We supply steering sets to a large maker of radio-controlled cars, which reopens our prices every year. For its faster models we need a standard-size digital servo with metal gears.

1. Volume is 20,000 a year. This is a mid-priced product. Bought parts should be common sizes with more than one source.
2. At 6 V it gives 1.32 N m (13.5 kg cm) at stall and 600 degrees a second unloaded.
3. It holds 0.44 N m for long stretches in 40 °C air.
4. It turns at least 140 degrees under command, with hard limits beyond that.
5. Free play at the arm is at most 1 degree.
6. It drops from above, lead first, through a 41 x 21 mm opening in a 3 mm tray. Four 4 mm fixings sit on 48 x 10 mm, centred on the opening. The output shaft is on the centre line, 14.15 mm from the nearer pair.
7. Room is 27 mm below the tray's top face, 25 mm above it with the arm fitted, and 60 mm along the tray. The arm swings inside a 62 mm circle.
8. The output has the standard 25-tooth, 5.8 mm spline and an M3 thread. Supply a double arm for 1.4 mm link wire, its furthest hole at least 22 mm out.
9. Mass is at most 65 g with arm and lead.
10. The receiver gives 4.8 to 6 V, 4 A in peaks, and pulses of 800 to 2200 microseconds. The lead is at least 270 mm long, with a JR-pattern three-way plug for 0.64 mm pins at 2.54 mm.
11. It meets dust, splashes and tugs on the lead. A jammed linkage must not burn it out.
12. A club mechanic can change the gears with a cross-head screwdriver.
13. The maker has turning, milling, gear cutting, moulding and electronics assembly. It buys castings, pressings, sintered parts, extrusions, springs, rubber and plating.

The designer's answer:

The tray fixes the outline. I take a body of 40.3 x 20.2 mm, which leaves 0.35 to 0.4 mm a side in the opening, and put the output 10.3 mm from one end. Everything else has to share that plan: motor, gears, position sensor and board.

Torque and speed together fix the motor's power. A coreless 6 V motor of 17 x 17 mm gives 7.1 mN m at stall and 24,100 rpm, and it just fits the width. For 600 deg/s, which is 100 rpm, it needs about 241:1. With 0.94 for each of four greased meshes, 7.1 mN m x 240.5 x 0.78 = 1.33 N m.

**Fitting 240:1 above the motor**

Three meshes would save a gear, but each would need about 6.2:1. A 10-tooth pinion at module 0.3 then wants a wheel of 18.6 mm pitch diameter, and the chamber is 18 mm wide inside its 1.1 mm walls. Four meshes of 45/10, 48/11, 35/10 and 42/12 fit and give 240.5:1.

Four meshes in a row do not fit either. The centre distances add up to 37 mm and the output wheel's radius adds 8.7 mm, against 38.1 mm of inside length. So I fold the train. The first and third gears run on one centre pin, and the second runs on a pin near the motor's axis.

That second pin stands only 0.75 mm off the motor shaft's line, so it cannot go down into a floor. I put a hood over the motor pinion and seat the pin in its roof. The second wheel becomes a cup that hangs over the hood.

The two fast meshes are module 0.3. The slow ones are module 0.4 with 25 degree flanks. At the output the tooth force is 1320 / 8.4 = 157 N. Over a 5.1 mm face that is 157 / (5.1 x 0.4) = 77 MPa, and a tooth-form factor near 3 gives about 230 MPa at the root.

Aluminium 7075-T6 yields near 500 MPa, so it takes a single stall. Its fatigue strength is only about 160 MPa, so the teeth's life in stalls has to be worked out. Steel wheels would wear better, but there are about 2 cm³ of them, and steel adds 5 g for each. That brings 57 g to 67 g, over the limit. So the wheels are nickel-coated 7075, turned and hobbed. The three small pinions on the pins are 42CrMo4, bought hardened and tempered to 30 HRC and cut in that state. The motor pinion is brass.

Each steel pinion keeps stub teeth where it enters its wheel, and the wheel is broached to match, so the press fit is also a key. The pins are 2 mm needle rollers, held at their tops in brass bushes. The centre pin has a third bush at its foot.

**Holding the output shaft**

The arm pulls well above the case. At stall the outer hole, 24.5 mm out, sees 1.32 / 0.0245 = 54 N. Two 6 x 10 x 2.5 mm ball bearings carry the shaft, their middles 9.15 mm apart.

The lower one could sit under the output wheel. I recess it into the wheel's underside instead, which overlaps the two by 1.6 mm of height. It runs on a hollow spigot of the gear deck, and the potentiometer's shaft comes up through the middle.

With arm and tooth forces in line, the lower bearing sees 54 x 9.55 / 9.15 + 173 x 6.95 / 9.15 = 188 N. A bearing of this size is rated at roughly 200 N static, so the chosen make's rating has to confirm the outer hole. At the innermost hole, 11.9 mm out, the arm force is 111 N and the upper bearing sees about 270 N. A hard stall there may mark the races, so the arm must lose its inner holes or the shaft get larger bearings.

Wheel, shaft and spline are one piece, so there is no joint between them to carry the full torque. A 2 mm steel pin in the wheel meets two lugs in the top cover, 180 degrees apart in travel. At stall it pushes with 1320 / 6.1 = 216 N, so the lugs have buttresses. The controller uses the middle 165 degrees.

**Heat and the case**

Holding a third of stall torque takes about 1 A. The winding is 6 V / 3 A = 2 ohms, so it makes 2 W. An all-nylon case would be cheapest, but 2 W through 1.5 mm of nylon round the motor costs about 15 K, and nylon hardly spreads the heat to the rest of the skin. An all-aluminium case would mean milling the deep gear chamber and the mounting tabs.

I use metal only round the motor. The middle case is extruded 6063, sawn to 14 mm and bored to 17.05 mm for the 17.0 mm can. Six grooves on each long side add about 460 mm² of surface.

The gear deck, top cover, bottom cover and arm are moulded in PA6-GF30, because 20,000 a year carries the tools and these shapes hold many small seats. The two covers have 0.6 degrees of draft on most inside walls and 1 degree on most outer ones; the shallow deck has next to none. The sections locate by shallow lips with 0.08 mm of play. Four 2 x 30 mm thread-forming screws clamp the stack from below.

**Wires, assembly and service**

The board lies flat in the bottom cover, soldered to the motor's tags and resting against the motor's feet. A foam pad presses it up from below, and its far end is keyed into a rubber grommet. The grommet is bonded to the lead, and its flange takes a tug to the wall.

The lead is 300 mm long. Three 32 mm wires with a loop reach the potentiometer, long enough to solder with the board beside the case. No wire crosses the moving joint.

Assembly starts from the deck. Motor and potentiometer screw on below, then the middle case and board follow. The pins go in and the gears drop on from above: first, second, output, third. The top cover slides over the shaft and pins, the bottom cover closes the stack, and the screws go in. Label and arm come last.

For service, the arm and four cross-head screws come off, the top cover lifts, and the gears come out in reverse order.

**Against the brief**

- Cost: not costed. Bearings, pins and screws are common sizes; the motor and the potentiometer still need a second source.
- Making: the maker can turn, hob and mould its parts, and buys the extrusion, rubber and plating. Whether it can broach the wheels has to be asked.
- Stall torque and speed: 1.33 N m and 601 deg/s by calculation. The mesh efficiency is assumed and the speed leaves out the drag of the gears, so both are to be tested. The speed will fall short: drag worth 0.2% of stall torque already uses up the spare 1 deg/s. The motor needs a faster and slightly stronger winding, sized from the measured drag; its stall current will rise from 3 A towards the 4 A limit. Its stall torque rises too, and 7% more would take the lower bearing past 200 N, so the controller must limit the current at standstill to what 1.32 N m takes, 3 A with the present motor.
- Holding 0.44 N m: to be tested. 2 W over some 6,100 mm² of skin at 10 W/m²K is a rise of about 33 K, and the winding will be hotter.
- Travel: met, 165 degrees commanded for the 140 asked, and 180 between stops. Repeated hits at full speed are to be tested.
- Free play: to be tested. The teeth account for about 0.4 degrees; with play on the pins I estimate 0.8.
- Tray: met for the rigid body, with 4.3 mm holes on 48 x 10 mm and the shaft 14.15 mm from the nearer pair. The rubber boot stands 3 mm past the end and has to bend as it goes through.
- Room: met, with 24.4 of 27 mm below the tray's face, 22.4 of 25 above, 54.5 of 60 along and a 55.8 mm arm in the 62 mm circle.
- Spline, thread, arm and plug: met, with 25 teeth on 5.8 mm, M3, and sockets for 0.64 mm pins at 2.54 mm. The outer hole is at 24.5 mm (at least 22), and the holes are 1.5 mm for 1.4 mm wire.
- Mass: met, 57 g of 65.
- Supply and lead: met for the lead, 300 mm against 270. The current is 3 A at stall now and is to be tested with the faster winding, which must stay within 4 A; at stall it may then pass the plug's 3 A rating for 0.3 s, until the controller cuts it. The pulse range is set in the controller and is to be tested, as is running at 4.8 V.
- Dust: to be tested. The lips make a stepped path but there is no seal.
- Splashes: missed. The seams have no gasket, and there is a gap of about 0.15 mm round the shaft. Each seam and screw head needs a seal and the shaft a rubber ring, whose drag comes off the speed and off a stall torque with only 0.01 N m to spare. The ring's squeeze has to be worked out against the shaft's 0.15 mm of end play, and its drag measured before the winding is chosen.
- Tugs on the lead: to be tested, since the bond carries them.
- Jammed linkage: to be tested. At full current, 18 W into an 18 g motor at 0.45 J/gK warms it by about 2 K every second, and the light winding much faster. So the board needs a shunt to show the controller the motor's current. When the shaft has stood still for 0.3 s on more than 0.44 N m takes, about 1 A, the controller is to cut it to that until the arm is steered back from the jam. Even at 4 A, 24 W x 0.3 s = 7.2 J, and a winding with an estimated 1 g of copper at 0.385 J/gK warms by 19 K. After that it makes only the 2 W of holding. Steering to and fro against a jam brings the full current back each time, so the test must include it.
- Gear change: met for the output gear and the three gears on the pins; missed for the motor pinion, which is pressed on its shaft. Its wall is 0.5 mm, too thin for a screw, so I ask the buyer: may it be changed with the motor, by soldering?

The alloy wheels are the wear parts. I estimate about 900 MPa on the slow meshes' flanks at stall, close to where 7075 begins to yield in line contact, so a life test at stall comes first. If flanks or roots fail, those wheels need wider faces or steel, within the 8 g left.

**Open points**

Not yet in the model below:

- Seals, faster winding, current shunt with its limits, and the change to arm holes or bearings: each holds up release.
- Motor pinion: release waits for the buyer's answer.

design.py (build123d, millimetres) builds the pieces and their assembly, and ends with product, the parts list, where each made piece names the folder of its shop programs. Its other words: bodies: what moves as one, the first standing still; joins: how the copies of a body hold; joints: a tree, each at 0 in the pose drawn; stops: copies that meet at the end of a range; couples: gears, screws, belts and cables; cables: drawn only; order: each copy with the way it comes from, and how far; show: about six seconds of the product at work; yearly: how many are made in a year; spec: the ratings, loads, sizes and flows of such a product; drives: what moves each axis; tools: tool points with their payload. Part 1 of 2:

FILE: design.py
"""Standard-size digital servo: coreless motor, four spur meshes, finned aluminium middle case."""

from math import acos, cos, degrees, pi, radians, sin, sqrt, tan
from typing import NamedTuple

from build123d import *


UP = (Align.CENTER, Align.CENTER, Align.MIN)
DOWN = (Align.CENTER, Align.CENTER, Align.MAX)

# The case stack. Its length lies along y; Z_ sizes are heights above the underside.
LENGTH, WIDTH, CORNER_R = 40.3, 20.2, 1.5
Z_CASE, Z_DECK, Z_COVER = 6.3, 20.3, 23.7
Z_SHOULDER, Z_STEP, Z_TOP, Z_BOSS = 33.9, 34.8, 36.0, 37.2
Y_OUTPUT = LENGTH / 2 - 10.3
DRAFT, OUTER_DRAFT, INSIDE_R, BLEND_R = 0.6, 1.0, 0.4, 0.2
LEAD_IN, MOUTH_ANGLE = 0.3, 30  # on lips, journals and seats; the mouths of small bores flare by this angle a side
WALL = 1.5  # bottom cover, deck and middle case
RIM, LIP_H, LIP_PLAY, REBATE_R = 0.65, 0.6, 0.08, 1.6  # the sections locate in each other by lips
SCREW_INSET = 2.45
SCREW_X, SCREW_Y = WIDTH / 2 - SCREW_INSET, LENGTH / 2 - SCREW_INSET
CASE_SCREW_D, CASE_SCREW_L, SCREW_CLEAR, SCREW_PILOT = 2.0, 30, 2.3, 1.65

# Top cover
COVER_WALL = 1.1
TAB_SPAN, Z_TAB, TAB_T, TAB_R = 54.5, 24.4, 2.2, 2.0
MOUNT_X, MOUNT_Y, MOUNT_D, MOUNT_SLOT, SLOT_R = 10.0, 48.0, 4.3, 2.3, 0.6  # standard servo mounting, 48 x 10
RIB_W, RIB_H, RIB_FLAT = 1.3, 2.2, 1.6
CROWN_W, CROWN_CHAMFER, Y_STEP_END, Y_SLOPE_FOOT, Y_SLOPE_TOP = 18.6, 0.65, -19.35, -15.0, -13.5
SLOPE_R, CROWN_R = 1.5, 0.5
BOSS_D, RING_D, RING_H = 13.6, 11.2, 0.2
LABEL_W, LABEL_L, LABEL_T, LABEL_R, Y_LABEL = 14.3, 15.0, 0.2, 1.0, -4.8
POST_R = 2.0
LUG_T, LUG_X, LUG_RIB_W, LUG_RIB_L = 2.0, 5.2, 1.4, 4.5  # end stops and their buttresses

# Middle case
GROOVES, GROOVE_PITCH, GROOVE_W, GROOVE_DEPTH = 6, 2.15, 1.1, 0.5
MOTOR_SEAT_D, CASE_BORE_STOCK, CHANNEL_SLIT, CHANNEL_R = 17.05, 0.15, 1.6, 2.3

# Bottom cover and cable exit
FLOOR, BOTTOM_CHAMFER, RECESS_H = 1.2, 0.9, 1.6
EXIT_W, EXIT_H = 5.6, 2.4  # 4.4 x 2 leaves no wall for a rubber neck round the ribbon
Z_LEAD = Z_CASE - EXIT_H / 2
GROMMET_W, GROMMET_T, GROMMET_SQUEEZE, GROMMET_GRIP, GROMMET_LAND_W = 8.0, 2.2, 0.7, 0.2, 4.4
BOOT_WALL, BOOT_COLLAR, BOOT_L, GROMMET_RIB_T, GROMMET_RIB_GAP = 0.8, 0.4, 3.0, 0.9, 6.0
SHELF_PLAY = 0.2  # motor and grommet carry the board; the shelves only catch it in a knock
Y_GROMMET = LENGTH / 2 - WALL - GROMMET_T / 2


class Gear(NamedTuple):
    """Involute spur teeth; the shift is in modules, the backlash comes off each tooth."""

    module: float
    teeth: int
    shift: float
    backlash: float = 0.015
    pressure: float = 20

    @property
    def pitch_d(self):
        return self.module * self.teeth

    @property
    def tip_d(self):
        return self.pitch_d + 2 * self.module * (1 + self.shift)

    @property
    def root_d(self):
        return self.tip_d - 4.5 * self.module


# The train gives 45/10 x 48/11 x 35/10 x 42/12 = 240.5 : 1
THINNED = 0.045  # on the three wheels that their pinions swell when pressed in, and whose play hardly reaches the horn
# The two slow meshes have 25 degree flanks: about 900 MPa on them and 235 MPa at the wheels' roots at stall
LOADED_PRESSURE = 25
MOTOR_PINION, FIRST_WHEEL = Gear(0.3, 10, 0.4), Gear(0.3, 45, -0.4, THINNED)
FIRST_PINION, SECOND_WHEEL = Gear(0.3, 11, 0.5), Gear(0.3, 48, 0.03, THINNED)  # these shifts spread the pair to the centres of the next
SECOND_PINION, THIRD_WHEEL = Gear(0.4, 10, 0.25, pressure=LOADED_PRESSURE), Gear(0.4, 35, -0.25, THINNED, LOADED_PRESSURE)
THIRD_PINION, OUTPUT_WHEEL = Gear(0.4, 12, 0.3, pressure=LOADED_PRESSURE), Gear(0.4, 42, -0.3, pressure=LOADED_PRESSURE)
Y_CENTRE = Y_OUTPUT - (THIRD_PINION.pitch_d + OUTPUT_WHEEL.pitch_d) / 2
Y_SECOND = Y_CENTRE - (SECOND_PINION.pitch_d + THIRD_WHEEL.pitch_d) / 2
Y_MOTOR = Y_CENTRE - (MOTOR_PINION.pitch_d + FIRST_WHEEL.pitch_d) / 2

# Deck, pins and bushes
Z_MOTOR, DECK_T = 21.1, 1.4
Z_FLOOR = Z_MOTOR + DECK_T
DECK_LIP_H, DECK_LIP_T = 0.8, 0.8
HOOD_D, Z_HOOD_CEILING, HOOD_ROOF, HOOD_BOSS_D, Z_HOOD_TOP = 7.0, 24.35, 1.0, 3.9, 27.4
PIN_D, CENTRE_PIN_L, SECOND_PIN_L, Z_PIN_TOP = 2.0, 13.8, 9.8, 34.9  # needle rollers, DIN 5402
GEAR_BORE, PIN_SOCKET, PRESS, TIP_ROOM = 2.015, 2.02, 0.03, 0.3
FIRST_GEAR_BORE = 2.03  # as reamed: the first pinion's thin wall closes when it is pressed into its wheel
BUSH_D, BUSH_L, BUSH_BORE, BUSH_FLANGE_D, BUSH_FLANGE_T = 3.6, 1.3, 2.005, 4.6, 0.3
BUSH_CHAMFER, Z_COVER_BUSH, Z_POT_BOSS, POT_BOSS_D = 0.2, 33.8, 24.3, 3.6
DECK_RIB_W, DECK_RIB_FAN, SPIGOT_FOOT_D = 1.4, 45, 8.0
WHEEL_ROOM_R = FIRST_WHEEL.tip_d / 2 + TIP_ROOM

# Levels of the gears; wheels that overlap stay apart when their neighbour floats by the whole end play
STUB_PROUD, STUB_CHAMFER, END_PLAY, FIRST_HUB_L = 0.1, 0.15, 0.2, 0.25
Z_GEARS_TOP = Z_COVER_BUSH - BUSH_FLANGE_T - END_PLAY
Z_MOTOR_PINION, MOTOR_PINION_L = 22.25, 1.8
Z_FIRST, FIRST_PINION_L, FIRST_WHEEL_T = Z_FLOOR + BUSH_FLANGE_T, 2.7, 0.9
SECOND_WHEEL_T, DRUM_D, DRUM_BORE, DRUM_H, DRUM_WEB = 1.1, 10.8, 8.6, 5.7, 2.3
Z_SECOND, SECOND_PINION_L = Z_HOOD_TOP, Z_GEARS_TOP - Z_HOOD_TOP
Z_SECOND_WHEEL = Z_SECOND + STUB_PROUD + DRUM_WEB - DRUM_H
Z_THIRD, THIRD_WHEEL_T = Z_FIRST + FIRST_PINION_L, 2.3
THIRD_PINION_L, Z_THIRD_WHEEL = Z_GEARS_TOP - Z_THIRD, Z_GEARS_TOP - STUB_PROUD - THIRD_WHEEL_T

# Output gear and its two bearings
BEARING_BORE, BEARING_D, BEARING_W = 6.0, 10.0, 2.5  # MR106
SHOULDER_D, RELIEF_D, RELIEF_H = 6.6, 8.8, 0.3
Z_OUTPUT, Z_OUTPUT_WHEEL, OUTPUT_WHEEL_T, OUTPUT_HUB_D = 24.6, Z_THIRD, 5.1, 12.4
Z_UPPER_BEARING, Z_NECK, Z_SPLINE, Z_SPLINE_TOP = 33.75, 37.2, 38.2, 41.2
JOURNAL_D, BEARING_SEAT_D = BEARING_BORE - 0.01, BEARING_D - 0.01
DECK_JOURNAL_D, SHAFT_PLAY = BEARING_BORE - 0.02, 0.15
Z_SHAFT_SHOULDER = Z_UPPER_BEARING - SHAFT_PLAY
SEAT_RIBS, CRUSH_R, CRUSH, CRUSH_RELIEF = 12, 0.4, 0.08, 0.1  # crush ribs take up the scatter of a moulded seat
SPLINE_TEETH, SPLINE_D, SPLINE_ROOT_D, SPLINE_CHAMFER = 25, 5.8, 5.2, 0.35  # standard 25-tooth servo spline
NECK_D = 5.1  # the spline's broach runs out over it
HORN_THREAD, HORN_THREAD_L, HORN_TAP_DRILL, HORN_DRILL_L = 3.0, 5.8, 2.5, 6.8
STOP_D, STOP_L, STOP_RADIUS, STOP_DEPTH, STOP_DRILL, STOP_BORE = 2.0, 6, 6.1, 3.2, 1.8, 1.98
KEY_L, KEY_W, KEY_H, GATE_ROOM = 6.6, 4.6, 2.2, 0.6
COUPLER_L = KEY_L - 2 * GATE_ROOM
TRAVEL = 180

# Horn
HORN_ANGLE = 31
Z_HORN, Z_HORN_PLATE, HORN_T, HORN_HUB_D = 38.2, 43.5, 2.1, 8.8
HORN_REACH, HORN_TIP_R, HORN_ROOT_R = 23.7, 4.2, 6.3
HORN_HOLES, HORN_HOLE_D, HORN_HOLE_FIRST, HORN_HOLE_PITCH = 5, 1.5, 11.9, 3.15
CAP_R, CAP_H, CAP_EDGE_R, COLLAR_H = 6.05, 1.2, 0.7, 0.5
HORN_RIB_W, HORN_RIB_Y, HORN_RIB_FOOT, HORN_RIB_TOP, HORN_RIB_CREST_R = 1.3, 4.6, 9.1, 4.4, 4.0
WELL_D, WELL_STEP_D, WELL_STEP = 7.8, 6.4, 0.9
Z_HORN_SEAT, HORN_SCREW_L = 42.2, 6
OUTPUT_TURN = HORN_ANGLE + 4 * 360 / SPLINE_TEETH

# Motor, potentiometer and board
MOTOR_D, MOTOR_L, MOTOR_SHAFT, MOTOR_NOSE_D, MOTOR_NOSE_H = 17.0, 17.0, 1.5, 5.0, 1.0
MOTOR_PINION_BORE, HOOD_BORE = MOTOR_SHAFT - 0.02, MOTOR_NOSE_D + 0.06
MOTOR_SCREW_X, MOTOR_SCREW_D, MOTOR_SCREW_L, MOTOR_TAG_X, MOTOR_TAG_D = 5.5, 1.6, 3, 6.0, 0.9
MOTOR_CAP_T, MOTOR_FOOT_D, MOTOR_FOOT_H, MOTOR_FOOT_RADIUS, TAG_SUNK, TAG_PROUD = 1.5, 1.6, 0.4, 6.5, 1.0, 0.7
POT_W, POT_H, POT_EAR_X, POT_EAR_T, POT_BUSH_D, POT_BUSH_H = 9.6, 4.5, 6.7, 0.8, 4.0, 1.5
POT_SHAFT, POT_FLATS, POT_SHAFT_L, POT_SCREW_D, POT_SCREW_L, POT_PILOT = 3.0, 1.8, 8.3, 1.4, 4, 1.15
POT_LUG_X, POT_LUG_L, WIRE_PITCH = 3.6, 1.5, 2.2
BOARD_T, BOARD_W, BOARD_END, BOARD_TONGUE_W, BOARD_TONGUE_END = 1.0, 16.6, 15.2, 10.0, -18.2
BOARD_KEY_W, BOARD_KEY_GRIP = 4.8, 1.2  # the key at the lead's end sits this deep in the grommet
Z_BOARD, Y_BOARD_KEY = Z_MOTOR - MOTOR_L - MOTOR_FOOT_H - BOARD_T, Y_GROMMET - GROMMET_T / 2 + BOARD_KEY_GRIP
Y_LEAD_PADS, X_POT_PADS, WIRE_HOLE, TAG_HOLE = 12.4, 6.4, 0.8, 1.1
PAD_W, PAD_L, PAD_R, PAD_T, Y_PAD = 8.0, 6.0, 1.0, 2.0, -13.5  # free thickness; the board squeezes it by a quarter

# Lead and its JR-pattern plug
WIRE_D, RIBBON_PITCH, POT_WIRE_D = 1.4, 1.42, 0.7
POT_WIRE_BEND, X_POT_LOOP = 2.3, -5.0
PLUG_W, PLUG_NOSE_W, PLUG_T, PLUG_L, PLUG_REAR, PLUG_PITCH = 7.9, 7.6, 2.6, 14.6, 5.6, 2.54
PLUG_WINDOW, PLUG_WINDOW_L, CONTACT_W, CONTACT_START = 7.8, 2.1, 1.5, 2.5
LATCH_L, LATCH_SLIT, LATCH_DROP = 1.6, 1.0, 0.25
PLUG = Plane(origin=(16.0, 24.3, 16.0), x_dir=(0.51, 0.29, -0.81), z_dir=(0.83, 0.09, 0.555))


def polar(r, angle):
    return r * cos(angle), r * sin(angle)


def level(z, base=0.0):
    """The plane at height z, in a piece whose own zero lies at height base."""
    return Plane.XY.offset(z - base)


def corners():
    return GridLocations(2 * SCREW_X, 2 * SCREW_Y, 2, 2)


def outline(inset=0.0, radius=CORNER_R, plane=Plane.XY):
    """The body's plan, set in by inset."""
    with BuildSketch(plane) as plan:
        RectangleRounded(WIDTH - 2 * inset, LENGTH - 2 * inset, radius)
    return plan.sketch


def corner_blocks(reach, plane, inset=0.0):
    """The four corners of the plan, to reach beyond the screws' axes."""
    with BuildSketch(plane) as blocks:
        with GridLocations(WIDTH + 2 * reach, LENGTH + 2 * reach, 2, 2):
            RectangleRounded(2 * SCREW_INSET + 4 * reach, 2 * SCREW_INSET + 4 * reach, reach)
        if inset:
            RectangleRounded(WIDTH - 2 * inset, LENGTH - 2 * inset, CORNER_R, mode=Mode.INTERSECT)
    return blocks.sketch


def crown(width, y_end, plane, radius=0.0):
    """A plan that is round about the output and runs straight to y_end."""
    with BuildSketch(plane) as plan:
        with BuildLine():
            sides = Polyline((-width / 2, Y_OUTPUT), (-width / 2, y_end), (width / 2, y_end), (width / 2, Y_OUTPUT))
            ThreePointArc(sides @ 1, (0, Y_OUTPUT + width / 2), sides @ 0)
        make_face()
        if radius:
            fillet(plan.vertices().group_by(Axis.Y)[0], radius)
    return plan.sketch


def pocket(plan, depth, taper=0.0):
    """The room of a moulded pocket, rounded where its walls meet its floor."""
    with BuildPart() as room:
        extrude(plan, depth, taper=taper)
        fillet(room.edges().group_by(Axis.Z)[-1 if depth > 0 else 0], INSIDE_R)
    return room.part


def mouth(d):
    """The room of the lead-in to a bore that runs from z = 0 toward +z."""
    with BuildPart() as room:
        Cone(d / 2 + LEAD_IN * tan(radians(MOUTH_ANGLE)), d / 2, LEAD_IN, align=UP)
    return room.part


def flank(gear, top_d, steps):
    """Radius and half the tooth's angle, from the root up the involute to top_d."""
    pressure = radians(gear.pressure)
    base = gear.pitch_d / 2 * cos(pressure)
    thickness = gear.module * (pi / 2 + 2 * gear.shift * tan(pressure)) - gear.backlash
    start = max(base, gear.root_d / 2)
    rolls = [tan(acos(base / r)) for r in (start, top_d / 2)]
    points = []
    for k in range(steps + 1):
        roll = rolls[0] + (rolls[1] - rolls[0]) * sqrt(k / steps)
        r = base * sqrt(1 + roll**2)
        points.append((r, thickness / gear.pitch_d + tan(pressure) - pressure - roll + acos(base / r)))
    return points


def teeth(gear, plane=Plane.XY):
    """The toothed outline, with the middle of a tooth on +x."""
    side, root, pitch = flank(gear, gear.tip_d, 4), gear.root_d / 2, 2 * pi / gear.teeth
    foot = side[0][1]
    with BuildLine() as tooth:
        rising = Spline(*[polar(r, -a) for r, a in side])
        falling = Spline(*[polar(r, a) for r, a in reversed(side)])
        ThreePointArc(rising @ 1, (gear.tip_d / 2, 0), falling @ 0)
        ThreePointArc(polar(root, foot), polar(root, pitch / 2), polar(root, pitch - foot))
        if side[0][0] > root + 1e-6:
            Line(polar(root, -foot), rising @ 0)
            Line(falling @ 1, polar(root, foot))
    with BuildSketch(plane) as wheel:
        make_face([edge.rotate(Axis.Z, degrees(k * pitch)) for k in range(gear.teeth) for edge in tooth.edges()])
    return wheel.sketch


def stub_d(pinion):
    """A pinion's end is turned down to this; the stubs of its teeth key it in the wheel."""
    return round(pinion.root_d + 2.2 * pinion.module, 1)


def hub_d(pinion):
    """A pinion runs endwise on plain hubs under its roots, so that no tooth rubs."""
    return round(pinion.root_d - 0.05, 2)


def serration(pinion):
    """The corners of the broached bore that takes a pinion's stub teeth, tight on their tips and flanks."""
    land = pinion.root_d / 2 + 0.02
    side = [(r, a - PRESS / 4 / r) for r, a in flank(pinion, stub_d(pinion) - PRESS, 2)]
    side = [(land, side[0][1])] + [(r, a) for r, a in side if r > land + 0.05]
    tooth = [(r, -a) for r, a in side] + [(side[-1][0], 0)] + side[::-1]
    return [polar(r, k * 2 * pi / pinion.teeth + a) for k in range(pinion.teeth) for r, a in tooth]


def spline_points(tight=0.0):
    """The corners of the output spline, with the middle of a tooth on +x; a socket is smaller by tight."""
    pitch, tip, root = 2 * pi / SPLINE_TEETH, (SPLINE_D - tight) / 2, (SPLINE_ROOT_D - tight) / 2
    tooth = ((root, -0.4), (tip, -0.1), (tip, 0.1), (root, 0.4))
    return [polar(r, (k + share) * pitch) for k in range(SPLINE_TEETH) for r, share in tooth]


def make_top_cover():
    z_tab_top, z_ceiling = Z_TAB + TAB_T, Z_TOP - 1.2
    with BuildPart() as raised:
        extrude(crown(CROWN_W, Y_SLOPE_FOOT - SLOPE_R / 2, level(Z_SHOULDER, Z_COVER)), Z_TOP - Z_SHOULDER, taper=OUTER_DRAFT)
        chamfer(raised.edges().group_by(Axis.Z)[-1], CROWN_CHAMFER)
        rims = raised.edges().filter_by(Plane.XY).filter_by_position(Axis.Y, Y_SLOPE_TOP, LENGTH).group_by(Axis.Z)
        fillet(rims[-1] + rims[-2], CROWN_R)
    with BuildPart() as tabs:
        with BuildSketch(level(Z_TAB, Z_COVER)) as forks:
            Rectangle(WIDTH + 2, TAB_SPAN)
            with GridLocations(MOUNT_X, MOUNT_Y, 2, 2):
                Circle(MOUNT_D / 2, mode=Mode.SUBTRACT)
            with GridLocations(MOUNT_X, TAB_SPAN, 2, 2):
                Rectangle(MOUNT_SLOT, TAB_SPAN - MOUNT_Y, mode=Mode.SUBTRACT)
            fillet([v for v in forks.vertices() if abs(abs(abs(v.X) - MOUNT_X / 2) - MOUNT_SLOT / 2) < 0.01], SLOT_R)
        extrude(amount=TAB_T)
        extrude(outline(plane=level(Z_TAB, Z_COVER)), 2 * TAB_T, taper=OUTER_DRAFT)
        fillet(tabs.faces().filter_by(Plane.XY).sort_by(Axis.Z)[1].inner_wires()[0].edges(), BLEND_R)
        with BuildSketch(level(Z_TAB, Z_COVER)):
            RectangleRounded(WIDTH, TAB_SPAN, TAB_R)
        extrude(amount=2 * TAB_T, taper=OUTER_DRAFT, mode=Mode.INTERSECT)
    with BuildPart() as cover:
        extrude(outline(), Z_TAB - Z_COVER)
        extrude(outline(plane=level(Z_TAB, Z_COVER)), Z_SHOULDER - Z_TAB, taper=OUTER_DRAFT)
        fillet(cover.edges().group_by(Axis.Z)[-1], 0.25)
        # Raised top: a low step at the motor end, a slope, and the chamfered label face
        with BuildSketch(level(Z_SHOULDER, Z_COVER)):
            with Locations((0, Y_STEP_END / 2)):
                RectangleRounded(CROWN_W, -Y_STEP_END, 1.0)
        extrude(amount=Z_STEP - Z_SHOULDER, taper=OUTER_DRAFT)
        fillet(cover.edges().group_by(Axis.Z)[-1], 0.3)
        add(raised.part)
        with BuildSketch(Plane.YZ.shift_origin((0, 0, Z_STEP - Z_COVER))) as slope:
            rise = Z_TOP - Z_STEP
            Polygon((Y_STEP_END, 0), (Y_SLOPE_FOOT, 0), (Y_SLOPE_TOP, rise), (Y_LABEL, rise), (Y_LABEL, 2 * rise), (Y_STEP_END, 2 * rise), align=None)
            fillet(slope.vertices().filter_by_position(Axis.X, Y_SLOPE_FOOT, Y_SLOPE_TOP), SLOPE_R)
        extrude(amount=WIDTH / 2, both=True, mode=Mode.SUBTRACT)
        with Locations((0, Y_OUTPUT, Z_TOP - Z_COVER)):
            Cylinder(BOSS_D / 2, Z_BOSS - Z_TOP, align=UP)
        fillet(cover.edges(Select.LAST).filter_by(GeomType.CIRCLE).filter_by(lambda e: abs(e.radius - BOSS_D / 2) < 1e-3), BLEND_R)
        with Locations((0, Y_OUTPUT, Z_BOSS - Z_COVER)):
            Cylinder(RING_D / 2, RING_H, align=UP)
        fillet(cover.edges().group_by(Axis.Z)[-1], RING_H / 2)
        with BuildSketch(level(Z_TOP, Z_COVER)):
            with Locations((0, Y_LABEL)):
                RectangleRounded(LABEL_W + 0.3, LABEL_L + 0.3, LABEL_R + 0.15)
        extrude(amount=-LABEL_T, mode=Mode.SUBTRACT)
        # Forked tabs, each with a rib
        add(tabs.part)
        with BuildSketch(Plane.YZ.shift_origin((0, 0, z_tab_top - Z_COVER))):
            Polygon((0.1 - TAB_SPAN / 2, 0), (TAB_SPAN / 2 - 0.1, 0), (LENGTH / 2 + RIB_FLAT, RIB_H), (-LENGTH / 2 - RIB_FLAT, RIB_H), align=None)
        extrude(amount=RIB_W / 2, both=True)
        # Gear chamber, following the steps of the top
        add(pocket(outline(COVER_WALL, 0.6), Z_SHOULDER - COVER_WALL - Z_COVER, DRAFT), mode=Mode.SUBTRACT)
        for y_end, z in ((Y_STEP_END + COVER_WALL, Z_STEP - COVER_WALL), (Y_SLOPE_TOP + 1.0, z_ceiling)):
            add(pocket(crown(CROWN_W - 2 * COVER_WALL, y_end, level(Z_SHOULDER - COVER_WALL, Z_COVER), 0.6), z - Z_SHOULDER + COVER_WALL), mode=Mode.SUBTRACT)
        post_h = Z_STEP - COVER_WALL - Z_COVER
        extrude(corner_blocks(POST_R, Plane.XY, inset=0.7), post_h, taper=-DRAFT)
        with corners():
            Cone(SCREW_PILOT / 2, SCREW_PILOT / 2 - 0.08, CASE_SCREW_L + RECESS_H + 0.8 - Z_COVER, align=UP, mode=Mode.SUBTRACT)
            Cone(SCREW_CLEAR / 2, SCREW_PILOT / 2 - 0.1, 0.6, align=UP, mode=Mode.SUBTRACT)
        # Stop lugs, bearing seat and bush seats
        z_lug = Z_OUTPUT_WHEEL + OUTPUT_WHEEL_T + 0.4
        with BuildSketch(level(z_lug, Z_COVER)):
            with Locations((0, Y_OUTPUT - STOP_D / 2 - LUG_T / 2 - 0.02)):
                Rectangle(CROWN_W - 0.2, LUG_T)
                Rectangle(2 * LUG_X, LUG_T, mode=Mode.SUBTRACT)
                with Locations([(side * (STOP_RADIUS + 0.1), (LUG_T - LUG_RIB_L) / 2) for side in (-1, 1)]):
                    Rectangle(LUG_RIB_W, LUG_RIB_L)
        extrude(amount=z_ceiling - z_lug, taper=-DRAFT)
        with Locations((0, Y_OUTPUT, Z_UPPER_BEARING - Z_COVER)):
            Cylinder(BEARING_D / 2 + 1.2, z_ceiling - Z_UPPER_BEARING, align=UP)
            Cylinder((BEARING_D + CRUSH_RELIEF) / 2, BEARING_W, align=UP, mode=Mode.SUBTRACT)
            with PolarLocations((BEARING_D - CRUSH) / 2 + CRUSH_R, SEAT_RIBS):
                Cylinder(CRUSH_R, BEARING_W, align=UP)
            Cone(BEARING_D / 2 + LEAD_IN, BEARING_D / 2 - 0.1, LEAD_IN + 0.1, align=UP, mode=Mode.SUBTRACT)
            Cylinder(RELIEF_D / 2, BEARING_W + 0.2, align=UP, mode=Mode.SUBTRACT)
            Cylinder(BEARING_BORE / 2 + 0.15, Z_BOSS + RING_H - Z_UPPER_BEARING, align=UP, mode=Mode.SUBTRACT)
        with Locations([(0, y, Z_COVER_BUSH - Z_COVER) for y in (Y_CENTRE, Y_SECOND)]):
            Cylinder(BUSH_D / 2 + 1.2, z_ceiling - Z_COVER_BUSH, align=UP)
            Cylinder((BUSH_D - PRESS) / 2, BUSH_L, align=UP, mode=Mode.SUBTRACT)
            add(mouth(BUSH_D - PRESS), mode=Mode.SUBTRACT)
    return cover.part


def make_gear_deck():
    """Carries motor and potentiometer below, the pins and the lower bearing above."""
    seat_in = COVER_WALL + LIP_PLAY
    with BuildPart() as deck:
        extrude(outline(), Z_MOTOR - Z_DECK)
        extrude(outline(plane=level(Z_MOTOR, Z_DECK)), Z_COVER - Z_MOTOR)
        extrude(outline(RIM + LIP_PLAY, REBATE_R), -LIP_H)
        extrude(outline(seat_in, 0.6, level(Z_COVER, Z_DECK)), DECK_LIP_H)
        for end in (0, -1):
            chamfer(deck.edges().group_by(Axis.Z)[end], LEAD_IN)
        add(pocket(outline(seat_in + DECK_LIP_T, 0.6, level(Z_COVER + DECK_LIP_H, Z_DECK)), Z_FLOOR - Z_COVER - DECK_LIP_H), mode=Mode.SUBTRACT)
        extrude(outline(WALL, 0.6, level(Z_MOTOR, Z_DECK)), Z_DECK - LIP_H - Z_MOTOR, mode=Mode.SUBTRACT)
        extrude(corner_blocks(POST_R, level(Z_DECK - LIP_H, Z_DECK), inset=1.0), Z_MOTOR - Z_DECK + LIP_H)
        extrude(corner_blocks(POST_R, level(Z_FLOOR, Z_DECK), inset=1.0), Z_COVER - Z_FLOOR)
        # Hood over the motor pinion, open toward the first wheel; it carries the second pin
        with Locations((0, Y_MOTOR, Z_FLOOR - Z_DECK)):
            Cylinder(HOOD_D / 2, Z_HOOD_CEILING + HOOD_ROOF - Z_FLOOR, align=UP)
        with Locations((0, Y_SECOND, Z_HOOD_TOP - Z_DECK)):
            Cylinder(HOOD_BOSS_D / 2, Z_HOOD_TOP - Z_HOOD_CEILING - HOOD_ROOF, align=DOWN)
            Cylinder(PIN_SOCKET / 2, Z_HOOD_TOP - Z_PIN_TOP + SECOND_PIN_L, align=DOWN, mode=Mode.SUBTRACT)
            add(mouth(PIN_SOCKET), rotation=(180, 0, 0), mode=Mode.SUBTRACT)
        # The lower bearing's spigot stands on a wide foot; ribs tie it to the rim, the screw posts and a wall round the first wheel
        with BuildSketch(level(Z_FLOOR, Z_DECK)):
            with Locations((0, Y_OUTPUT)):
                Circle(SPIGOT_FOOT_D / 2)
                for k in (-1, 0, 1):
                    Rectangle(DECK_RIB_W, LENGTH / 2, rotation=k * DECK_RIB_FAN, align=(Align.CENTER, Align.MIN))
                Rectangle(WIDTH, DECK_RIB_W)
                with GridLocations(2 * POT_EAR_X, 0, 2, 1):
                    Circle(POT_BOSS_D / 2)
            with Locations((0, Y_CENTRE)):
                Circle(WHEEL_ROOM_R + DECK_RIB_W)
            with Locations((0, Y_CENTRE)):
                Rectangle(WIDTH, LENGTH, align=(Align.CENTER, Align.MAX), mode=Mode.SUBTRACT)
            RectangleRounded(WIDTH - 2 * (seat_in + LEAD_IN), LENGTH - 2 * (seat_in + LEAD_IN), 0.6, mode=Mode.INTERSECT)
        extrude(amount=Z_POT_BOSS - Z_FLOOR)
        extrude(corner_blocks(POST_R + 0.3, level(Z_COVER, Z_DECK)), DECK_LIP_H, mode=Mode.SUBTRACT)
        with Locations(level(Z_DECK - LIP_H, Z_DECK)), corners():
            Cone(SCREW_CLEAR / 2 + 0.04, SCREW_CLEAR / 2, Z_COVER - Z_DECK + LIP_H, align=UP, mode=Mode.SUBTRACT)
        with Locations((0, Y_CENTRE, Z_FLOOR - Z_DECK)):
            Cylinder(WHEEL_ROOM_R, Z_HOOD_TOP - Z_FLOOR, align=UP, mode=Mode.SUBTRACT)
        with Locations((0, Y_MOTOR, Z_MOTOR - Z_DECK)):
            Cylinder(HOOD_BORE / 2, Z_HOOD_CEILING - Z_MOTOR, align=UP, mode=Mode.SUBTRACT)
            with GridLocations(2 * MOTOR_SCREW_X, 0, 2, 1):
                Cylinder(MOTOR_SCREW_D / 2 + 0.1, DECK_T, align=UP, mode=Mode.SUBTRACT)
        with Locations((0, Y_CENTRE, Z_FLOOR - Z_DECK)):
            Cylinder((BUSH_D - PRESS) / 2, DECK_T, align=DOWN, mode=Mode.SUBTRACT)
            add(mouth(BUSH_D - PRESS), rotation=(180, 0, 0), mode=Mode.SUBTRACT)
        with Locations((0, Y_OUTPUT, Z_FLOOR - Z_DECK)):
            Cylinder(SHOULDER_D / 2, Z_OUTPUT - Z_FLOOR, align=UP)
            Cylinder(DECK_JOURNAL_D / 2, Z_OUTPUT + BEARING_W - Z_FLOOR, align=UP)
        chamfer(deck.edges().filter_by(GeomType.CIRCLE).filter_by(lambda e: abs(e.radius - DECK_JOURNAL_D / 2) < 1e-3).sort_by(Axis.Z)[-1], LEAD_IN)
        with Locations((0, Y_OUTPUT, Z_MOTOR - Z_DECK)):
            Cylinder(POT_BUSH_D / 2 + 0.03, POT_BUSH_H + 0.2, align=UP, mode=Mode.SUBTRACT)
            Cone(POT_SHAFT / 2 + 0.27, POT_SHAFT / 2 + 0.2, Z_OUTPUT + BEARING_W - Z_MOTOR, align=UP, mode=Mode.SUBTRACT)
            with GridLocations(2 * POT_EAR_X, 0, 2, 1):
                Cone(POT_PILOT / 2 + 0.015, POT_PILOT / 2 - 0.015, Z_POT_BOSS - Z_MOTOR, align=UP, mode=Mode.SUBTRACT)
    return deck.part


def case_section(bore):
    """The extruded section: motor bore, room for the potentiometer, open screw channels."""
    y_web, y_end = Y_MOTOR + MOTOR_SEAT_D / 2 + 1.3, LENGTH / 2 - WALL
    with BuildSketch() as room:
        with Locations((0, (Y_MOTOR + 5 + y_end) / 2)):
            Rectangle(WIDTH - 2 * WALL, y_end - Y_MOTOR - 5)
        with Locations((0, Y_MOTOR)):
            Circle(y_web - Y_MOTOR, mode=Mode.SUBTRACT)
        with Locations((0, Y_MOTOR)):
            Rectangle(WIDTH, 13.5, mode=Mode.SUBTRACT)
        with Locations([(x, SCREW_Y) for x in (-SCREW_X, SCREW_X)]):
            Circle(CHANNEL_R, mode=Mode.SUBTRACT)
            Circle(SCREW_CLEAR / 2)
        for side in (-1, 1):
            with Locations((side * (SCREW_X - 1.1), SCREW_Y - 1.1)):
                Rectangle(3.1, 1.2, rotation=side * 45)
        with Locations((0, y_end)):
            Rectangle(GROMMET_LAND_W, 2 * (GROMMET_T - 0.4), mode=Mode.SUBTRACT)  # presses the grommet onto the ribbon
        with Locations((0, Y_MOTOR)):
            Circle(bore / 2)
        with Locations((0, -SCREW_Y)):
            Rectangle(2 * SCREW_X, CHANNEL_SLIT)
            with GridLocations(2 * SCREW_X, 0, 2, 1):
                Circle(SCREW_CLEAR / 2)
        fillet([v for v in room.vertices() if not smooth(room, v)], 0.4)
    with BuildSketch() as section:
        RectangleRounded(WIDTH, LENGTH, CORNER_R)
        add(room.sketch, mode=Mode.SUBTRACT)
    return section.sketch


def smooth(sketch, corner):
    """Whether two edges of the sketch meet at this corner without a kink."""
    point = corner.center()
    ways = [e.tangent_at(t) for e in sketch.edges() for t in (0, 1) if (e @ t - point).length < 1e-6]
    return abs(ways[0].dot(ways[-1])) > 0.999


def groove_heights():
    return [(Z_DECK - Z_CASE) / 2 + (k - (GROOVES - 1) / 2) * GROOVE_PITCH for k in range(GROOVES)]


def make_middle_case():
    height = Z_DECK - Z_CASE
    with BuildPart() as case:
        extrude(case_section(MOTOR_SEAT_D - 2 * CASE_BORE_STOCK), height)
        with Locations((0, Y_MOTOR)):
            Cylinder(MOTOR_SEAT_D / 2, height, align=UP, mode=Mode.SUBTRACT)
        with Locations((0, Y_MOTOR, height - LIP_H)):
            Cone(MOTOR_SEAT_D / 2 - 0.1, MOTOR_SEAT_D / 2 + LEAD_IN, LEAD_IN + 0.1, align=DOWN, mode=Mode.SUBTRACT)
        for z in (0, height - LIP_H):
            extrude(outline(RIM, REBATE_R, level(z)), LIP_H, mode=Mode.SUBTRACT)
        with Locations([(x, 0, z) for x in (-WIDTH / 2, WIDTH / 2) for z in groove_heights()]):
            Box(2 * GROOVE_DEPTH, LENGTH, GROOVE_W, mode=Mode.SUBTRACT)
    return case.part


def make_bottom_cover():
    z_lip, z_shelf = Z_CASE + LIP_H, Z_BOARD - SHELF_PLAY
    with BuildPart() as tray:
        extrude(outline(plane=level(Z_CASE)), -Z_CASE, taper=OUTER_DRAFT)
        chamfer(tray.edges().group_by(Axis.Z)[0], BOTTOM_CHAMFER)
        extrude(outline(RIM + LIP_PLAY, REBATE_R, level(Z_CASE)), LIP_H)
        chamfer(tray.edges().group_by(Axis.Z)[-1], LEAD_IN)
        add(pocket(outline(WALL, 0.6, level(z_lip)), FLOOR - z_lip, DRAFT), mode=Mode.SUBTRACT)
        # Shelves for the board, screw posts and the grommet's ribs
        extrude(corner_blocks(SCREW_INSET + 1.0, level(FLOOR), inset=1.0), z_shelf - FLOOR)
        extrude(corner_blocks(POST_R + 0.1, level(z_lip), inset=1.0), z_shelf - z_lip, taper=-DRAFT)
        with BuildSketch(level(Z_CASE)):
            with Locations((0, Y_GROMMET - (GROMMET_T + GROMMET_RIB_T) / 2)):
                Rectangle(2 * SCREW_X, GROMMET_RIB_T)
                Rectangle(GROMMET_RIB_GAP, GROMMET_RIB_T, mode=Mode.SUBTRACT)
        extrude(amount=FLOOR - Z_CASE, taper=-DRAFT)
        extrude(corner_blocks(SCREW_INSET, Plane.XY), RECESS_H, mode=Mode.SUBTRACT)
        with corners():
            Cone(SCREW_CLEAR / 2 - 0.02, SCREW_CLEAR / 2 + 0.05, z_lip, align=UP, mode=Mode.SUBTRACT)
        with Locations((0, LENGTH / 2, Z_CASE - EXIT_H)):
            Box(EXIT_W, 2 * WALL + 0.4, EXIT_H + LIP_H, align=UP, mode=Mode.SUBTRACT)
    return tray.part


def make_horn():
    z_plate = Z_HORN_PLATE - Z_HORN
    z_face = z_plate + HORN_T
    lean = acos((HORN_ROOT_R - HORN_TIP_R) / HORN_REACH)
    root, tip = Vector(polar(HORN_ROOT_R, lean)), Vector(polar(HORN_TIP_R, lean)) + (HORN_REACH, 0)
    with BuildPart() as ribs:
        with BuildSketch(level(z_face)):
            with GridLocations(0, HORN_RIB_Y, 1, 3):
                SlotOverall(2 * HORN_RIB_FOOT, HORN_RIB_W)
        extrude(amount=CAP_H)
        with BuildSketch(Plane.XZ.shift_origin((0, 0, z_face))) as side:
            Polygon((-HORN_RIB_FOOT - 0.3, 0), (HORN_RIB_FOOT + 0.3, 0), (HORN_RIB_TOP, CAP_H), (-HORN_RIB_TOP, CAP_H), align=None)
            fillet(side.vertices().group_by(Axis.Y)[-1], HORN_RIB_CREST_R)
        extrude(amount=HORN_ROOT_R, both=True, mode=Mode.INTERSECT)
    with BuildPart() as horn:
        with BuildSketch(level(z_plate)):
            with BuildLine():
                ThreePointArc((-root.X, root.Y), (0, HORN_ROOT_R), root)
                Line(root, tip)
                Line((-root.X, root.Y), (-tip.X, tip.Y))
                mirror(about=Plane.XZ)
                for side in (-1, 1):
                    ThreePointArc((side * tip.X, tip.Y), (side * (HORN_REACH + HORN_TIP_R), 0), (side * tip.X, -tip.Y))
            make_face()
        extrude(amount=HORN_T, dir=(0, 0, 1))
        fillet(horn.edges().group_by(Axis.Z)[-1], BLEND_R)
        with BuildSketch(Plane.XZ) as hub:
            Polygon((0, 0), (HORN_HUB_D / 2, 0), (HORN_HUB_D / 2 + 0.1, z_plate - COLLAR_H), (CAP_R, z_plate - COLLAR_H), (CAP_R, z_face + CAP_H), (0, z_face + CAP_H), align=None)
            fillet(hub.vertices().group_by(Axis.Y)[-1].sort_by(Axis.X)[-1], CAP_EDGE_R)
        revolve(axis=Axis.Z)
        add(ribs.part)
        with BuildSketch(Plane.XZ):
            z_step, z_seat = z_face + CAP_H - WELL_STEP, Z_HORN_SEAT - Z_HORN
            Polygon((0, 0), (HORN_THREAD / 2 + 0.1, 0), (HORN_THREAD / 2 + 0.1, z_seat), (WELL_STEP_D / 2 - 0.05, z_seat), (WELL_STEP_D / 2, z_step - 0.5),
                    (WELL_D / 2 - 0.05, z_step), (WELL_D / 2, z_face + CAP_H), (0, z_face + CAP_H), align=None)
        revolve(axis=Axis.Z, mode=Mode.SUBTRACT)
        with BuildSketch():
            Polygon(*spline_points(PRESS), align=None)
        extrude(amount=Z_SPLINE_TOP - Z_HORN, mode=Mode.SUBTRACT)
        Cone(SPLINE_D / 2 + 0.15, SPLINE_ROOT_D / 2 - 0.05, 0.5, align=UP, mode=Mode.SUBTRACT)
        with Locations([(side * (HORN_HOLE_FIRST + k * HORN_HOLE_PITCH), 0) for side in (-1, 1) for k in range(HORN_HOLES)]):
            Hole(HORN_HOLE_D / 2)
    return horn.part


def make_output_gear():
    """Wheel, shaft and spline in one piece."""
    z_wheel, z_shoulder = Z_OUTPUT_WHEEL - Z_OUTPUT, Z_SHAFT_SHOULDER - Z_OUTPUT
    z_face, z_spline, z_top = z_wheel + OUTPUT_WHEEL_T, Z_SPLINE - Z_OUTPUT, Z_SPLINE_TOP - Z_OUTPUT
    with BuildPart() as gear:
        extrude(teeth(OUTPUT_WHEEL, level(z_wheel)), OUTPUT_WHEEL_T, dir=(0, 0, 1))
        Cylinder(OUTPUT_HUB_D / 2, z_wheel, align=UP)
        Cylinder(SHOULDER_D / 2, z_shoulder, align=UP)
        Cylinder(JOURNAL_D / 2, Z_NECK - Z_OUTPUT, align=UP)
        chamfer(gear.edges().group_by(Axis.Z)[-1], LEAD_IN)
        Cylinder(NECK_D / 2, z_spline, align=UP)
        with BuildSketch(level(z_spline)):
            Polygon(*spline_points(), align=None)
        extrude(amount=z_top - z_spline)
        with BuildSketch(Plane.XZ):
            Polygon((SPLINE_D / 2 - SPLINE_CHAMFER, z_top), (SPLINE_D / 2 + 0.05, z_top - SPLINE_CHAMFER - 0.05), (SPLINE_D / 2 + 0.05, z_top), align=None)
        revolve(axis=Axis.Z, mode=Mode.SUBTRACT)
        Cylinder(BEARING_SEAT_D / 2, BEARING_W, align=UP, mode=Mode.SUBTRACT)
        Cone(BEARING_D / 2 + LEAD_IN, BEARING_D / 2 - 0.1, LEAD_IN + 0.1, align=UP, mode=Mode.SUBTRACT)
        Cylinder(RELIEF_D / 2, BEARING_W + RELIEF_H, align=UP, mode=Mode.SUBTRACT)
        with BuildSketch(level(BEARING_W + RELIEF_H)):
            SlotOverall(KEY_L, KEY_W)
        extrude(amount=KEY_H, mode=Mode.SUBTRACT)
        with Locations((0, 0, z_top)):
            Hole(HORN_THREAD / 2, HORN_THREAD_L)
            Hole(HORN_TAP_DRILL / 2, HORN_DRILL_L)
        with Locations((STOP_RADIUS, 0, z_face)):
            Cylinder(STOP_BORE / 2, STOP_DEPTH, align=DOWN, mode=Mode.SUBTRACT)
        with Locations((STOP_RADIUS, 0, z_face - STOP_DEPTH)):
            Cone(0, STOP_DRILL / 2, 0.3 * STOP_DRILL, align=DOWN, mode=Mode.SUBTRACT)
    return gear.part


def pinion(gear, length, stub=0.0, hub=0.0, bore=GEAR_BORE):
    """A pinion whose lower end is turned down over the length stub; hub is the length of a plain upper end."""
    r_stub, r_hub = stub_d(gear) / 2, hub_d(gear) / 2
    with BuildPart() as piece:
        extrude(teeth(gear), length, dir=(0, 0, 1))
        if stub:
            with BuildSketch(Plane.XZ):
                Polygon((r_hub, 0), (gear.tip_d, 0), (gear.tip_d, stub), (r_stub, stub), (r_stub, STUB_PROUD + STUB_CHAMFER),
                        (r_stub - STUB_CHAMFER, STUB_PROUD), (r_hub, STUB_PROUD), align=None)
                if hub:
                    Polygon((r_hub, length - hub), (gear.tip_d, length - hub), (gear.tip_d, length), (r_hub, length), align=None)
            revolve(axis=Axis.Z, mode=Mode.SUBTRACT)
        Cylinder(bore / 2, length, align=UP, mode=Mode.SUBTRACT)
    return piece.part


def flat_wheel(gear, thickness, on_pinion):
    with BuildPart() as wheel:
        extrude(teeth(gear), thickness, dir=(0, 0, 1))
        with BuildSketch():
            Polygon(*serration(on_pinion), align=None)
        extrude(amount=thickness, mode=Mode.SUBTRACT)
    return wheel.part


def make_motor_pinion():
    return pinion(MOTOR_PINION, MOTOR_PINION_L, bore=MOTOR_PINION_BORE)


def make_first_pinion():
    return pinion(FIRST_PINION, FIRST_PINION_L, FIRST_WHEEL_T + STUB_PROUD, FIRST_HUB_L, FIRST_GEAR_BORE)


def make_second_pinion():
    return pinion(SECOND_PINION, SECOND_PINION_L, DRUM_WEB + STUB_PROUD, STUB_PROUD)


def make_third_pinion():
    return pinion(THIRD_PINION, THIRD_PINION_L, THIRD_WHEEL_T + STUB_PROUD)


def make_first_wheel():
    return flat_wheel(FIRST_WHEEL, FIRST_WHEEL_T, FIRST_PINION)


def make_third_wheel():
    return flat_wheel(THIRD_WHEEL, THIRD_WHEEL_T, THIRD_PINION)


def make_second_wheel():
    """A cup that covers the deck's hood."""
    with BuildPart() as wheel:
        extrude(teeth(SECOND_WHEEL), SECOND_WHEEL_T, dir=(0, 0, 1))
        Cylinder(DRUM_D / 2, DRUM_H, align=UP)
        Cylinder(DRUM_BORE / 2, DRUM_H - DRUM_WEB, align=UP, mode=Mode.SUBTRACT)
        with BuildSketch():
            Polygon(*serration(SECOND_PINION), align=None)
        extrude(amount=DRUM_H, mode=Mode.SUBTRACT)
    return wheel.part


def make_pin_bush():
    """Its seat is knurled, and bites into the nylon."""
    with BuildPart() as bush:
        Cylinder(BUSH_D / 2, BUSH_L, align=UP)
        chamfer(bush.edges().group_by(Axis.Z)[0], BUSH_CHAMFER)
        with Locations((0, 0, BUSH_L)):
            Cylinder(BUSH_FLANGE_D / 2, BUSH_FLANGE_T, align=UP)
        Hole(BUSH_BORE / 2)
        with Locations((0, 0, BUSH_L + BUSH_FLANGE_T)):
            add(mouth(BUSH_BORE), rotation=(180, 0, 0), mode=Mode.SUBTRACT)
    return bush.part


def make_coupler():
    """Keyed in the output gear; four crush ribs hold the potentiometer's flats without play, and its flat ends
    keep the gate's stub off the pocket's wall."""
    with BuildPart() as coupler:
        with BuildSketch():
            SlotOverall(KEY_L + CRUSH, KEY_W + CRUSH)
            Rectangle(COUPLER_L, KEY_L, mode=Mode.INTERSECT)
        extrude(amount=KEY_H)
        chamfer(coupler.edges().group_by(Axis.Z)[-1], 0.3)
        with BuildSketch():
            Rectangle(POT_SHAFT + 0.3, POT_FLATS + CRUSH_RELIEF)
            with GridLocations(POT_SHAFT / 2, POT_FLATS - CRUSH + 2 * CRUSH_R, 2, 2):
                Circle(CRUSH_R, mode=Mode.SUBTRACT)
        extrude(amount=KEY_H, mode=Mode.SUBTRACT)
        with BuildSketch():
            Rectangle(POT_SHAFT + 0.9, POT_FLATS + 0.7)
        extrude(amount=0.4, taper=45, mode=Mode.SUBTRACT)
    return coupler.part


def make_grommet():
    """Bonded on the ribbon, which passes along y. Its flange takes a pull on the lead to the wall and holds the board's key;
    its neck lines the exit, which squeezes it, and runs on as a boot."""
    z_top, y_face = Z_CASE + LIP_H + GROMMET_SQUEEZE, GROMMET_T + WALL
    slot_w, slot_h = 2 * RIBBON_PITCH + WIRE_D, WIRE_D - GROMMET_GRIP
    with BuildPart() as grommet:
        with BuildSketch(Plane.XZ):
            with Locations((0, (z_top + FLOOR) / 2 - Z_LEAD)):
                RectangleRounded(GROMMET_W, z_top - FLOOR, 0.5)
        extrude(amount=-GROMMET_T)
        with BuildSketch(Plane.XZ):
            RectangleRounded(slot_w + 2 * BOOT_WALL, slot_h + 2 * BOOT_WALL, BOOT_WALL)
        extrude(amount=-y_face)
        for y, wall in ((y_face, BOOT_WALL + BOOT_COLLAR), (y_face + BOOT_L, BOOT_WALL)):
            with BuildSketch(Plane.XZ.offset(-y)):
                RectangleRounded(slot_w + 2 * wall, slot_h + 2 * wall, BOOT_WALL)
        loft()
        with BuildSketch(Plane.XZ):
            SlotOverall(slot_w, slot_h)
        extrude(amount=-y_face - BOOT_L, mode=Mode.SUBTRACT)
        with BuildSketch(Plane.XZ):
            with Locations((0, Z_BOARD + BOARD_T / 2 - Z_LEAD)):
                Rectangle(BOARD_KEY_W, BOARD_T - GROMMET_GRIP)
        extrude(amount=-BOARD_KEY_GRIP, mode=Mode.SUBTRACT)
    return grommet.part


def board_outline():
    x, tongue, key = BOARD_W / 2, BOARD_TONGUE_W / 2, BOARD_KEY_W / 2
    half = [(tongue, BOARD_TONGUE_END), (tongue, -BOARD_END), (x, -BOARD_END), (x, BOARD_END), (key, BOARD_END), (key, Y_BOARD_KEY)]
    return half + [(-a, b) for a, b in reversed(half)]


def make_board():
    with BuildPart() as board:
        with BuildSketch() as plan:
            Polygon(*board_outline(), align=None)
            fillet(plan.vertices(), 0.6)
            with Locations((0, Y_LEAD_PADS)), GridLocations(WIRE_PITCH, 0, 3, 1):
                Circle(WIRE_HOLE / 2, mode=Mode.SUBTRACT)
            with Locations((X_POT_PADS, Y_OUTPUT)), GridLocations(0, WIRE_PITCH, 1, 3):
                Circle(WIRE_HOLE / 2, mode=Mode.SUBTRACT)
            with Locations((0, Y_MOTOR)), GridLocations(2 * MOTOR_TAG_X, 0, 2, 1):
                Circle(TAG_HOLE / 2, mode=Mode.SUBTRACT)
        extrude(amount=BOARD_T)
    return board.part


def make_foam_pad():
    with BuildPart() as pad:
        with BuildSketch():
            RectangleRounded(PAD_W, PAD_L, PAD_R)
        extrude(amount=PAD_T)
    return pad.part


def make_label():
    with BuildPart() as label:
        with BuildSketch():
            RectangleRounded(LABEL_W, LABEL_L, LABEL_R)
        extrude(amount=LABEL_T)
    return label.part


def make_motor():
    with BuildPart() as can:
        Cylinder(MOTOR_D / 2, MOTOR_L - MOTOR_CAP_T, align=DOWN)
        chamfer(can.edges().group_by(Axis.Z)[-1], 0.4)
        Cylinder(MOTOR_NOSE_D / 2, MOTOR_NOSE_H, align=UP)
        with Locations((0, 0, MOTOR_NOSE_H)):
            Hole(MOTOR_SHAFT / 2 + 0.02, MOTOR_L - 1)
        with GridLocations(2 * MOTOR_SCREW_X, 0, 2, 1):
            Hole(MOTOR_SCREW_D / 2, 2.4)
    return can.part


def make_motor_cap():
    """The motor's plastic brush cap: it insulates the tags from the can, and its four feet stand the board off."""
    with BuildPart() as cap:
        Cylinder(MOTOR_D / 2, MOTOR_CAP_T, align=UP)
        chamfer(cap.edges().group_by(Axis.Z)[0], 0.4)
        with PolarLocations(MOTOR_FOOT_RADIUS, 4, start_angle=45):
            Cylinder(MOTOR_FOOT_D / 2, MOTOR_FOOT_H, align=DOWN)
        with GridLocations(2 * MOTOR_TAG_X, 0, 2, 1):
            Cylinder(MOTOR_TAG_D / 2, TAG_SUNK, align=UP, mode=Mode.SUBTRACT)
    return cap.part


def make_motor_tag():
    with BuildPart() as tag:
        Cylinder(MOTOR_TAG_D / 2, TAG_SUNK + MOTOR_FOOT_H + BOARD_T + TAG_PROUD, align=DOWN)
        chamfer(tag.edges().group_by(Axis.Z)[0], 0.2)
    return tag.part


def make_motor_rotor():
    with BuildPart() as shaft:
        Cylinder(MOTOR_SHAFT / 2, MOTOR_L - 2.1, align=DOWN)
        Cylinder(MOTOR_SHAFT / 2, Z_MOTOR_PINION + MOTOR_PINION_L - Z_MOTOR, align=UP)
        chamfer(shaft.edges().group_by(Axis.Z)[-1], 0.1)
    return shaft.part


def make_potentiometer():
    with BuildPart() as pot:
        with BuildSketch():
            RectangleRounded(POT_W, POT_W, 1.0)
        extrude(amount=-POT_H)
        with BuildSketch():
            SlotCenterToCenter(2 * POT_EAR_X, 3.4)
            with GridLocations(2 * POT_EAR_X, 0, 2, 1):
                Circle(POT_SCREW_D / 2 + 0.1, mode=Mode.SUBTRACT)
        extrude(amount=-POT_EAR_T)
        Cylinder(POT_BUSH_D / 2, POT_BUSH_H, align=UP)
        with Locations((0, 0, POT_BUSH_H)):
            Hole(POT_SHAFT / 2 + 0.02, POT_BUSH_H + POT_H - 1)
        with Locations((POT_LUG_X, 0, -POT_H)), GridLocations(0, WIRE_PITCH, 1, 3):
            Box(0.3, 1.0, POT_LUG_L, align=DOWN)
    return pot.part


def make_potentiometer_shaft():
    with BuildPart() as shaft:
        Cylinder(POT_SHAFT / 2, POT_H - 1.05, align=DOWN)
        Cylinder(POT_SHAFT / 2, POT_SHAFT_L, align=UP)
        chamfer(shaft.edges().group_by(Axis.Z)[-1], 0.2)
        with Locations((0, 0, POT_SHAFT_L)), GridLocations(0, POT_FLATS + 1, 1, 2):
            Box(POT_SHAFT, 1, KEY_H + 0.5, align=DOWN, mode=Mode.SUBTRACT)
    return shaft.part


def ring(inner, outer):
    with BuildPart() as piece:
        Cylinder(outer / 2, BEARING_W, align=UP)
        Hole(inner / 2)
        chamfer(piece.edges().filter_by(GeomType.CIRCLE), 0.1)
    return piece.part


def make_bearing_inner():
    return ring(BEARING_BORE, 7.2)


def make_bearing_outer():
    return ring(7.26, BEARING_D)


def pin(d, length):
    with BuildPart() as piece:
        Cylinder(d / 2, length, align=UP)
        chamfer(piece.edges().filter_by(GeomType.CIRCLE), 0.2)
    return piece.part

def pan_screw(d, length, head_d, head_h, point=0.0):
    """A cross-recessed pan head on z = 0; point is the length of a thread-forming tip."""
    tip, tip_r = (point, d / 10) if point else (0.12 * d, 0.38 * d)
    with BuildPart() as recess:
        with BuildSketch(level(0.3 * head_h)) as cross:
            Rectangle(head_d, 0.28 * d)
            Rectangle(0.28 * d, head_d)
            fillet(cross.vertices().sort_by_distance((0, 0, 0))[:4], d / 4)
        extrude(amount=0.7 * head_h)
        with Locations((0, 0, 0.3 * head_h)):
            Cone(0.15 * d, 0.65 * d, 0.7 * head_h, align=UP, mode=Mode.INTERSECT)
    with BuildPart() as screw:
        with BuildSketch(Plane.XZ) as half:
            Polygon((0, -length), (tip_r, -length), (d / 2, tip - length), (d / 2, 0), (head_d / 2, 0), (head_d / 2, head_h), (0, head_h), align=None)
            fillet(half.vertices().group_by(Axis.Y)[-1].sort_by(Axis.X)[-1], head_h / 2)
        revolve(axis=Axis.Z)
        add(recess.part, mode=Mode.SUBTRACT)
    return screw.part


def make_plug_housing():
    """JR pattern, three sockets at 2.54; the wires enter at y = 0 and the latches face +z."""
    with BuildPart() as plug:
        with Locations((0, PLUG_REAR / 2)):
            Box(PLUG_W, PLUG_REAR, PLUG_T)
        with BuildSketch(Plane.XZ) as nose:
            Rectangle(PLUG_NOSE_W, PLUG_T)
            chamfer(nose.vertices().group_by(Axis.Y)[0], 0.4)
        extrude(amount=-PLUG_L)
        with GridLocations(PLUG_PITCH, 0, 3, 1):
            with Locations((0, (PLUG_L - 0.8) / 2)):
                Box(CONTACT_W + 0.3, PLUG_L - 0.8, CONTACT_W + 0.1, mode=Mode.SUBTRACT)
            with Locations((0, PLUG_L)):
                Box(0.9, 2, 0.9, mode=Mode.SUBTRACT)
        with Locations((0, PLUG_WINDOW + PLUG_WINDOW_L / 2, PLUG_T / 2)):
            Box(PLUG_W, PLUG_WINDOW_L, 0.7, align=DOWN, mode=Mode.SUBTRACT)
        # Three latch tongues, parted by slits, slope down to the contacts
        with Locations((0, PLUG_WINDOW - LATCH_L / 2, PLUG_T / 2)), GridLocations(PLUG_PITCH, 0, 4, 1):
            Box(LATCH_SLIT, LATCH_L, 0.45, align=DOWN, mode=Mode.SUBTRACT)
        with BuildSketch(Plane.YZ.shift_origin((0, PLUG_WINDOW, PLUG_T / 2))):
            Polygon((-LATCH_L, 0), (0, -LATCH_DROP), (0, 0), align=None)
        extrude(amount=PLUG_W / 2, both=True, mode=Mode.SUBTRACT)
    return plug.part


def make_plug_contact():
    """A crimped socket for a 0.64 square pin, with the hump that the housing's latch holds."""
    length = PLUG_L - 0.8 - CONTACT_START
    with BuildPart() as contact:
        with BuildSketch(Plane.XZ):
            RectangleRounded(CONTACT_W + 0.3, CONTACT_W + 0.1, 0.5)
            Rectangle(0.7, 0.7, mode=Mode.SUBTRACT)
        extrude(amount=-length)
        with BuildSketch(Plane.XZ.offset(CONTACT_START - PLUG_WINDOW - 0.05)):
            with Locations((0, 0.8)):
                RectangleRounded(CONTACT_W, 0.8, 0.35)
        extrude(amount=-1.3)
    return contact.part


def in_mesh(wheel, wheel_turn, pinion_gear, toward):
    """The turn of a pinion that meshes with a wheel lying toward that bearing from it."""
    return (toward - (180 - wheel.teeth * (toward + 180 - wheel_turn)) / pinion_gear.teeth) % (360 / pinion_gear.teeth)


THIRD_TURN = in_mesh(OUTPUT_WHEEL, OUTPUT_TURN, THIRD_PINION, 90)
SECOND_TURN = in_mesh(THIRD_WHEEL, THIRD_TURN, SECOND_PINION, 90)
FIRST_TURN = in_mesh(SECOND_WHEEL, SECOND_TURN, FIRST_PINION, -90)
MOTOR_TURN = in_mesh(FIRST_WHEEL, FIRST_TURN, MOTOR_PINION, 90)


def on_axis(y, z, turn=0.0):
    return Location((0, y, z), (0, 0, turn))


if __name__ == "__main__":
    FLIP = Rot(180, 0, 0)
    bush, inner, outer, contact, tag = make_pin_bush(), make_bearing_inner(), make_bearing_outer(), make_plug_contact(), make_motor_tag()
    case_screw = pan_screw(CASE_SCREW_D, CASE_SCREW_L, 3.6, 1.1, point=0.8)
    motor_screw = pan_screw(MOTOR_SCREW_D, MOTOR_SCREW_L, 3.2, 1.3)
    pot_screw = pan_screw(POT_SCREW_D, POT_SCREW_L, 2.6, 1.1, point=0.4)
    assembly = Compound(children=[
        on_axis(0, Z_DECK) * make_gear_deck(),  # Gear deck-1
        on_axis(0, Z_CASE) * make_middle_case(),  # Middle case-1
        on_axis(0, 0) * make_bottom_cover(),  # Bottom cover-1
        on_axis(0, Z_COVER) * make_top_cover(),  # Top cover-1
        on_axis(Y_LABEL, Z_TOP - LABEL_T) * make_label(),  # Label-1
        *[Pos(0, 0, RECESS_H) * place * FLIP * case_screw for place in corners()],  # Case screw
        on_axis(Y_MOTOR, Z_MOTOR) * make_motor(),  # Motor-1
        on_axis(Y_MOTOR, Z_MOTOR - MOTOR_L) * make_motor_cap(),  # Motor cap-1
        *[Pos(x, Y_MOTOR, Z_MOTOR - MOTOR_L + TAG_SUNK) * tag for x in (-MOTOR_TAG_X, MOTOR_TAG_X)],  # Motor tag
        on_axis(Y_MOTOR, Z_MOTOR) * make_motor_rotor(),  # Motor rotor-1
        *[Pos(x, Y_MOTOR, Z_FLOOR) * motor_screw for x in (-MOTOR_SCREW_X, MOTOR_SCREW_X)],  # Motor screw
        on_axis(Y_MOTOR, Z_MOTOR_PINION, MOTOR_TURN) * make_motor_pinion(),  # Motor pinion-1
        on_axis(Y_CENTRE, Z_FLOOR - BUSH_L) * bush,  # Pin bush-1
        *[on_axis(y, Z_COVER_BUSH + BUSH_L) * FLIP * bush for y in (Y_CENTRE, Y_SECOND)],  # Pin bush
        on_axis(Y_CENTRE, Z_PIN_TOP - CENTRE_PIN_L) * pin(PIN_D, CENTRE_PIN_L),  # Centre pin-1
        on_axis(Y_SECOND, Z_PIN_TOP - SECOND_PIN_L) * pin(PIN_D, SECOND_PIN_L),  # Second pin-1
        on_axis(Y_CENTRE, Z_FIRST, FIRST_TURN) * make_first_pinion(),  # First pinion-1
        on_axis(Y_CENTRE, Z_FIRST + STUB_PROUD, FIRST_TURN) * make_first_wheel(),  # First wheel-1
        on_axis(Y_SECOND, Z_SECOND, SECOND_TURN) * make_second_pinion(),  # Second pinion-1
        on_axis(Y_SECOND, Z_SECOND_WHEEL, SECOND_TURN) * make_second_wheel(),  # Second wheel-1
        on_axis(Y_CENTRE, Z_THIRD + THIRD_PINION_L, THIRD_TURN) * FLIP * make_third_pinion(),  # Third pinion-1
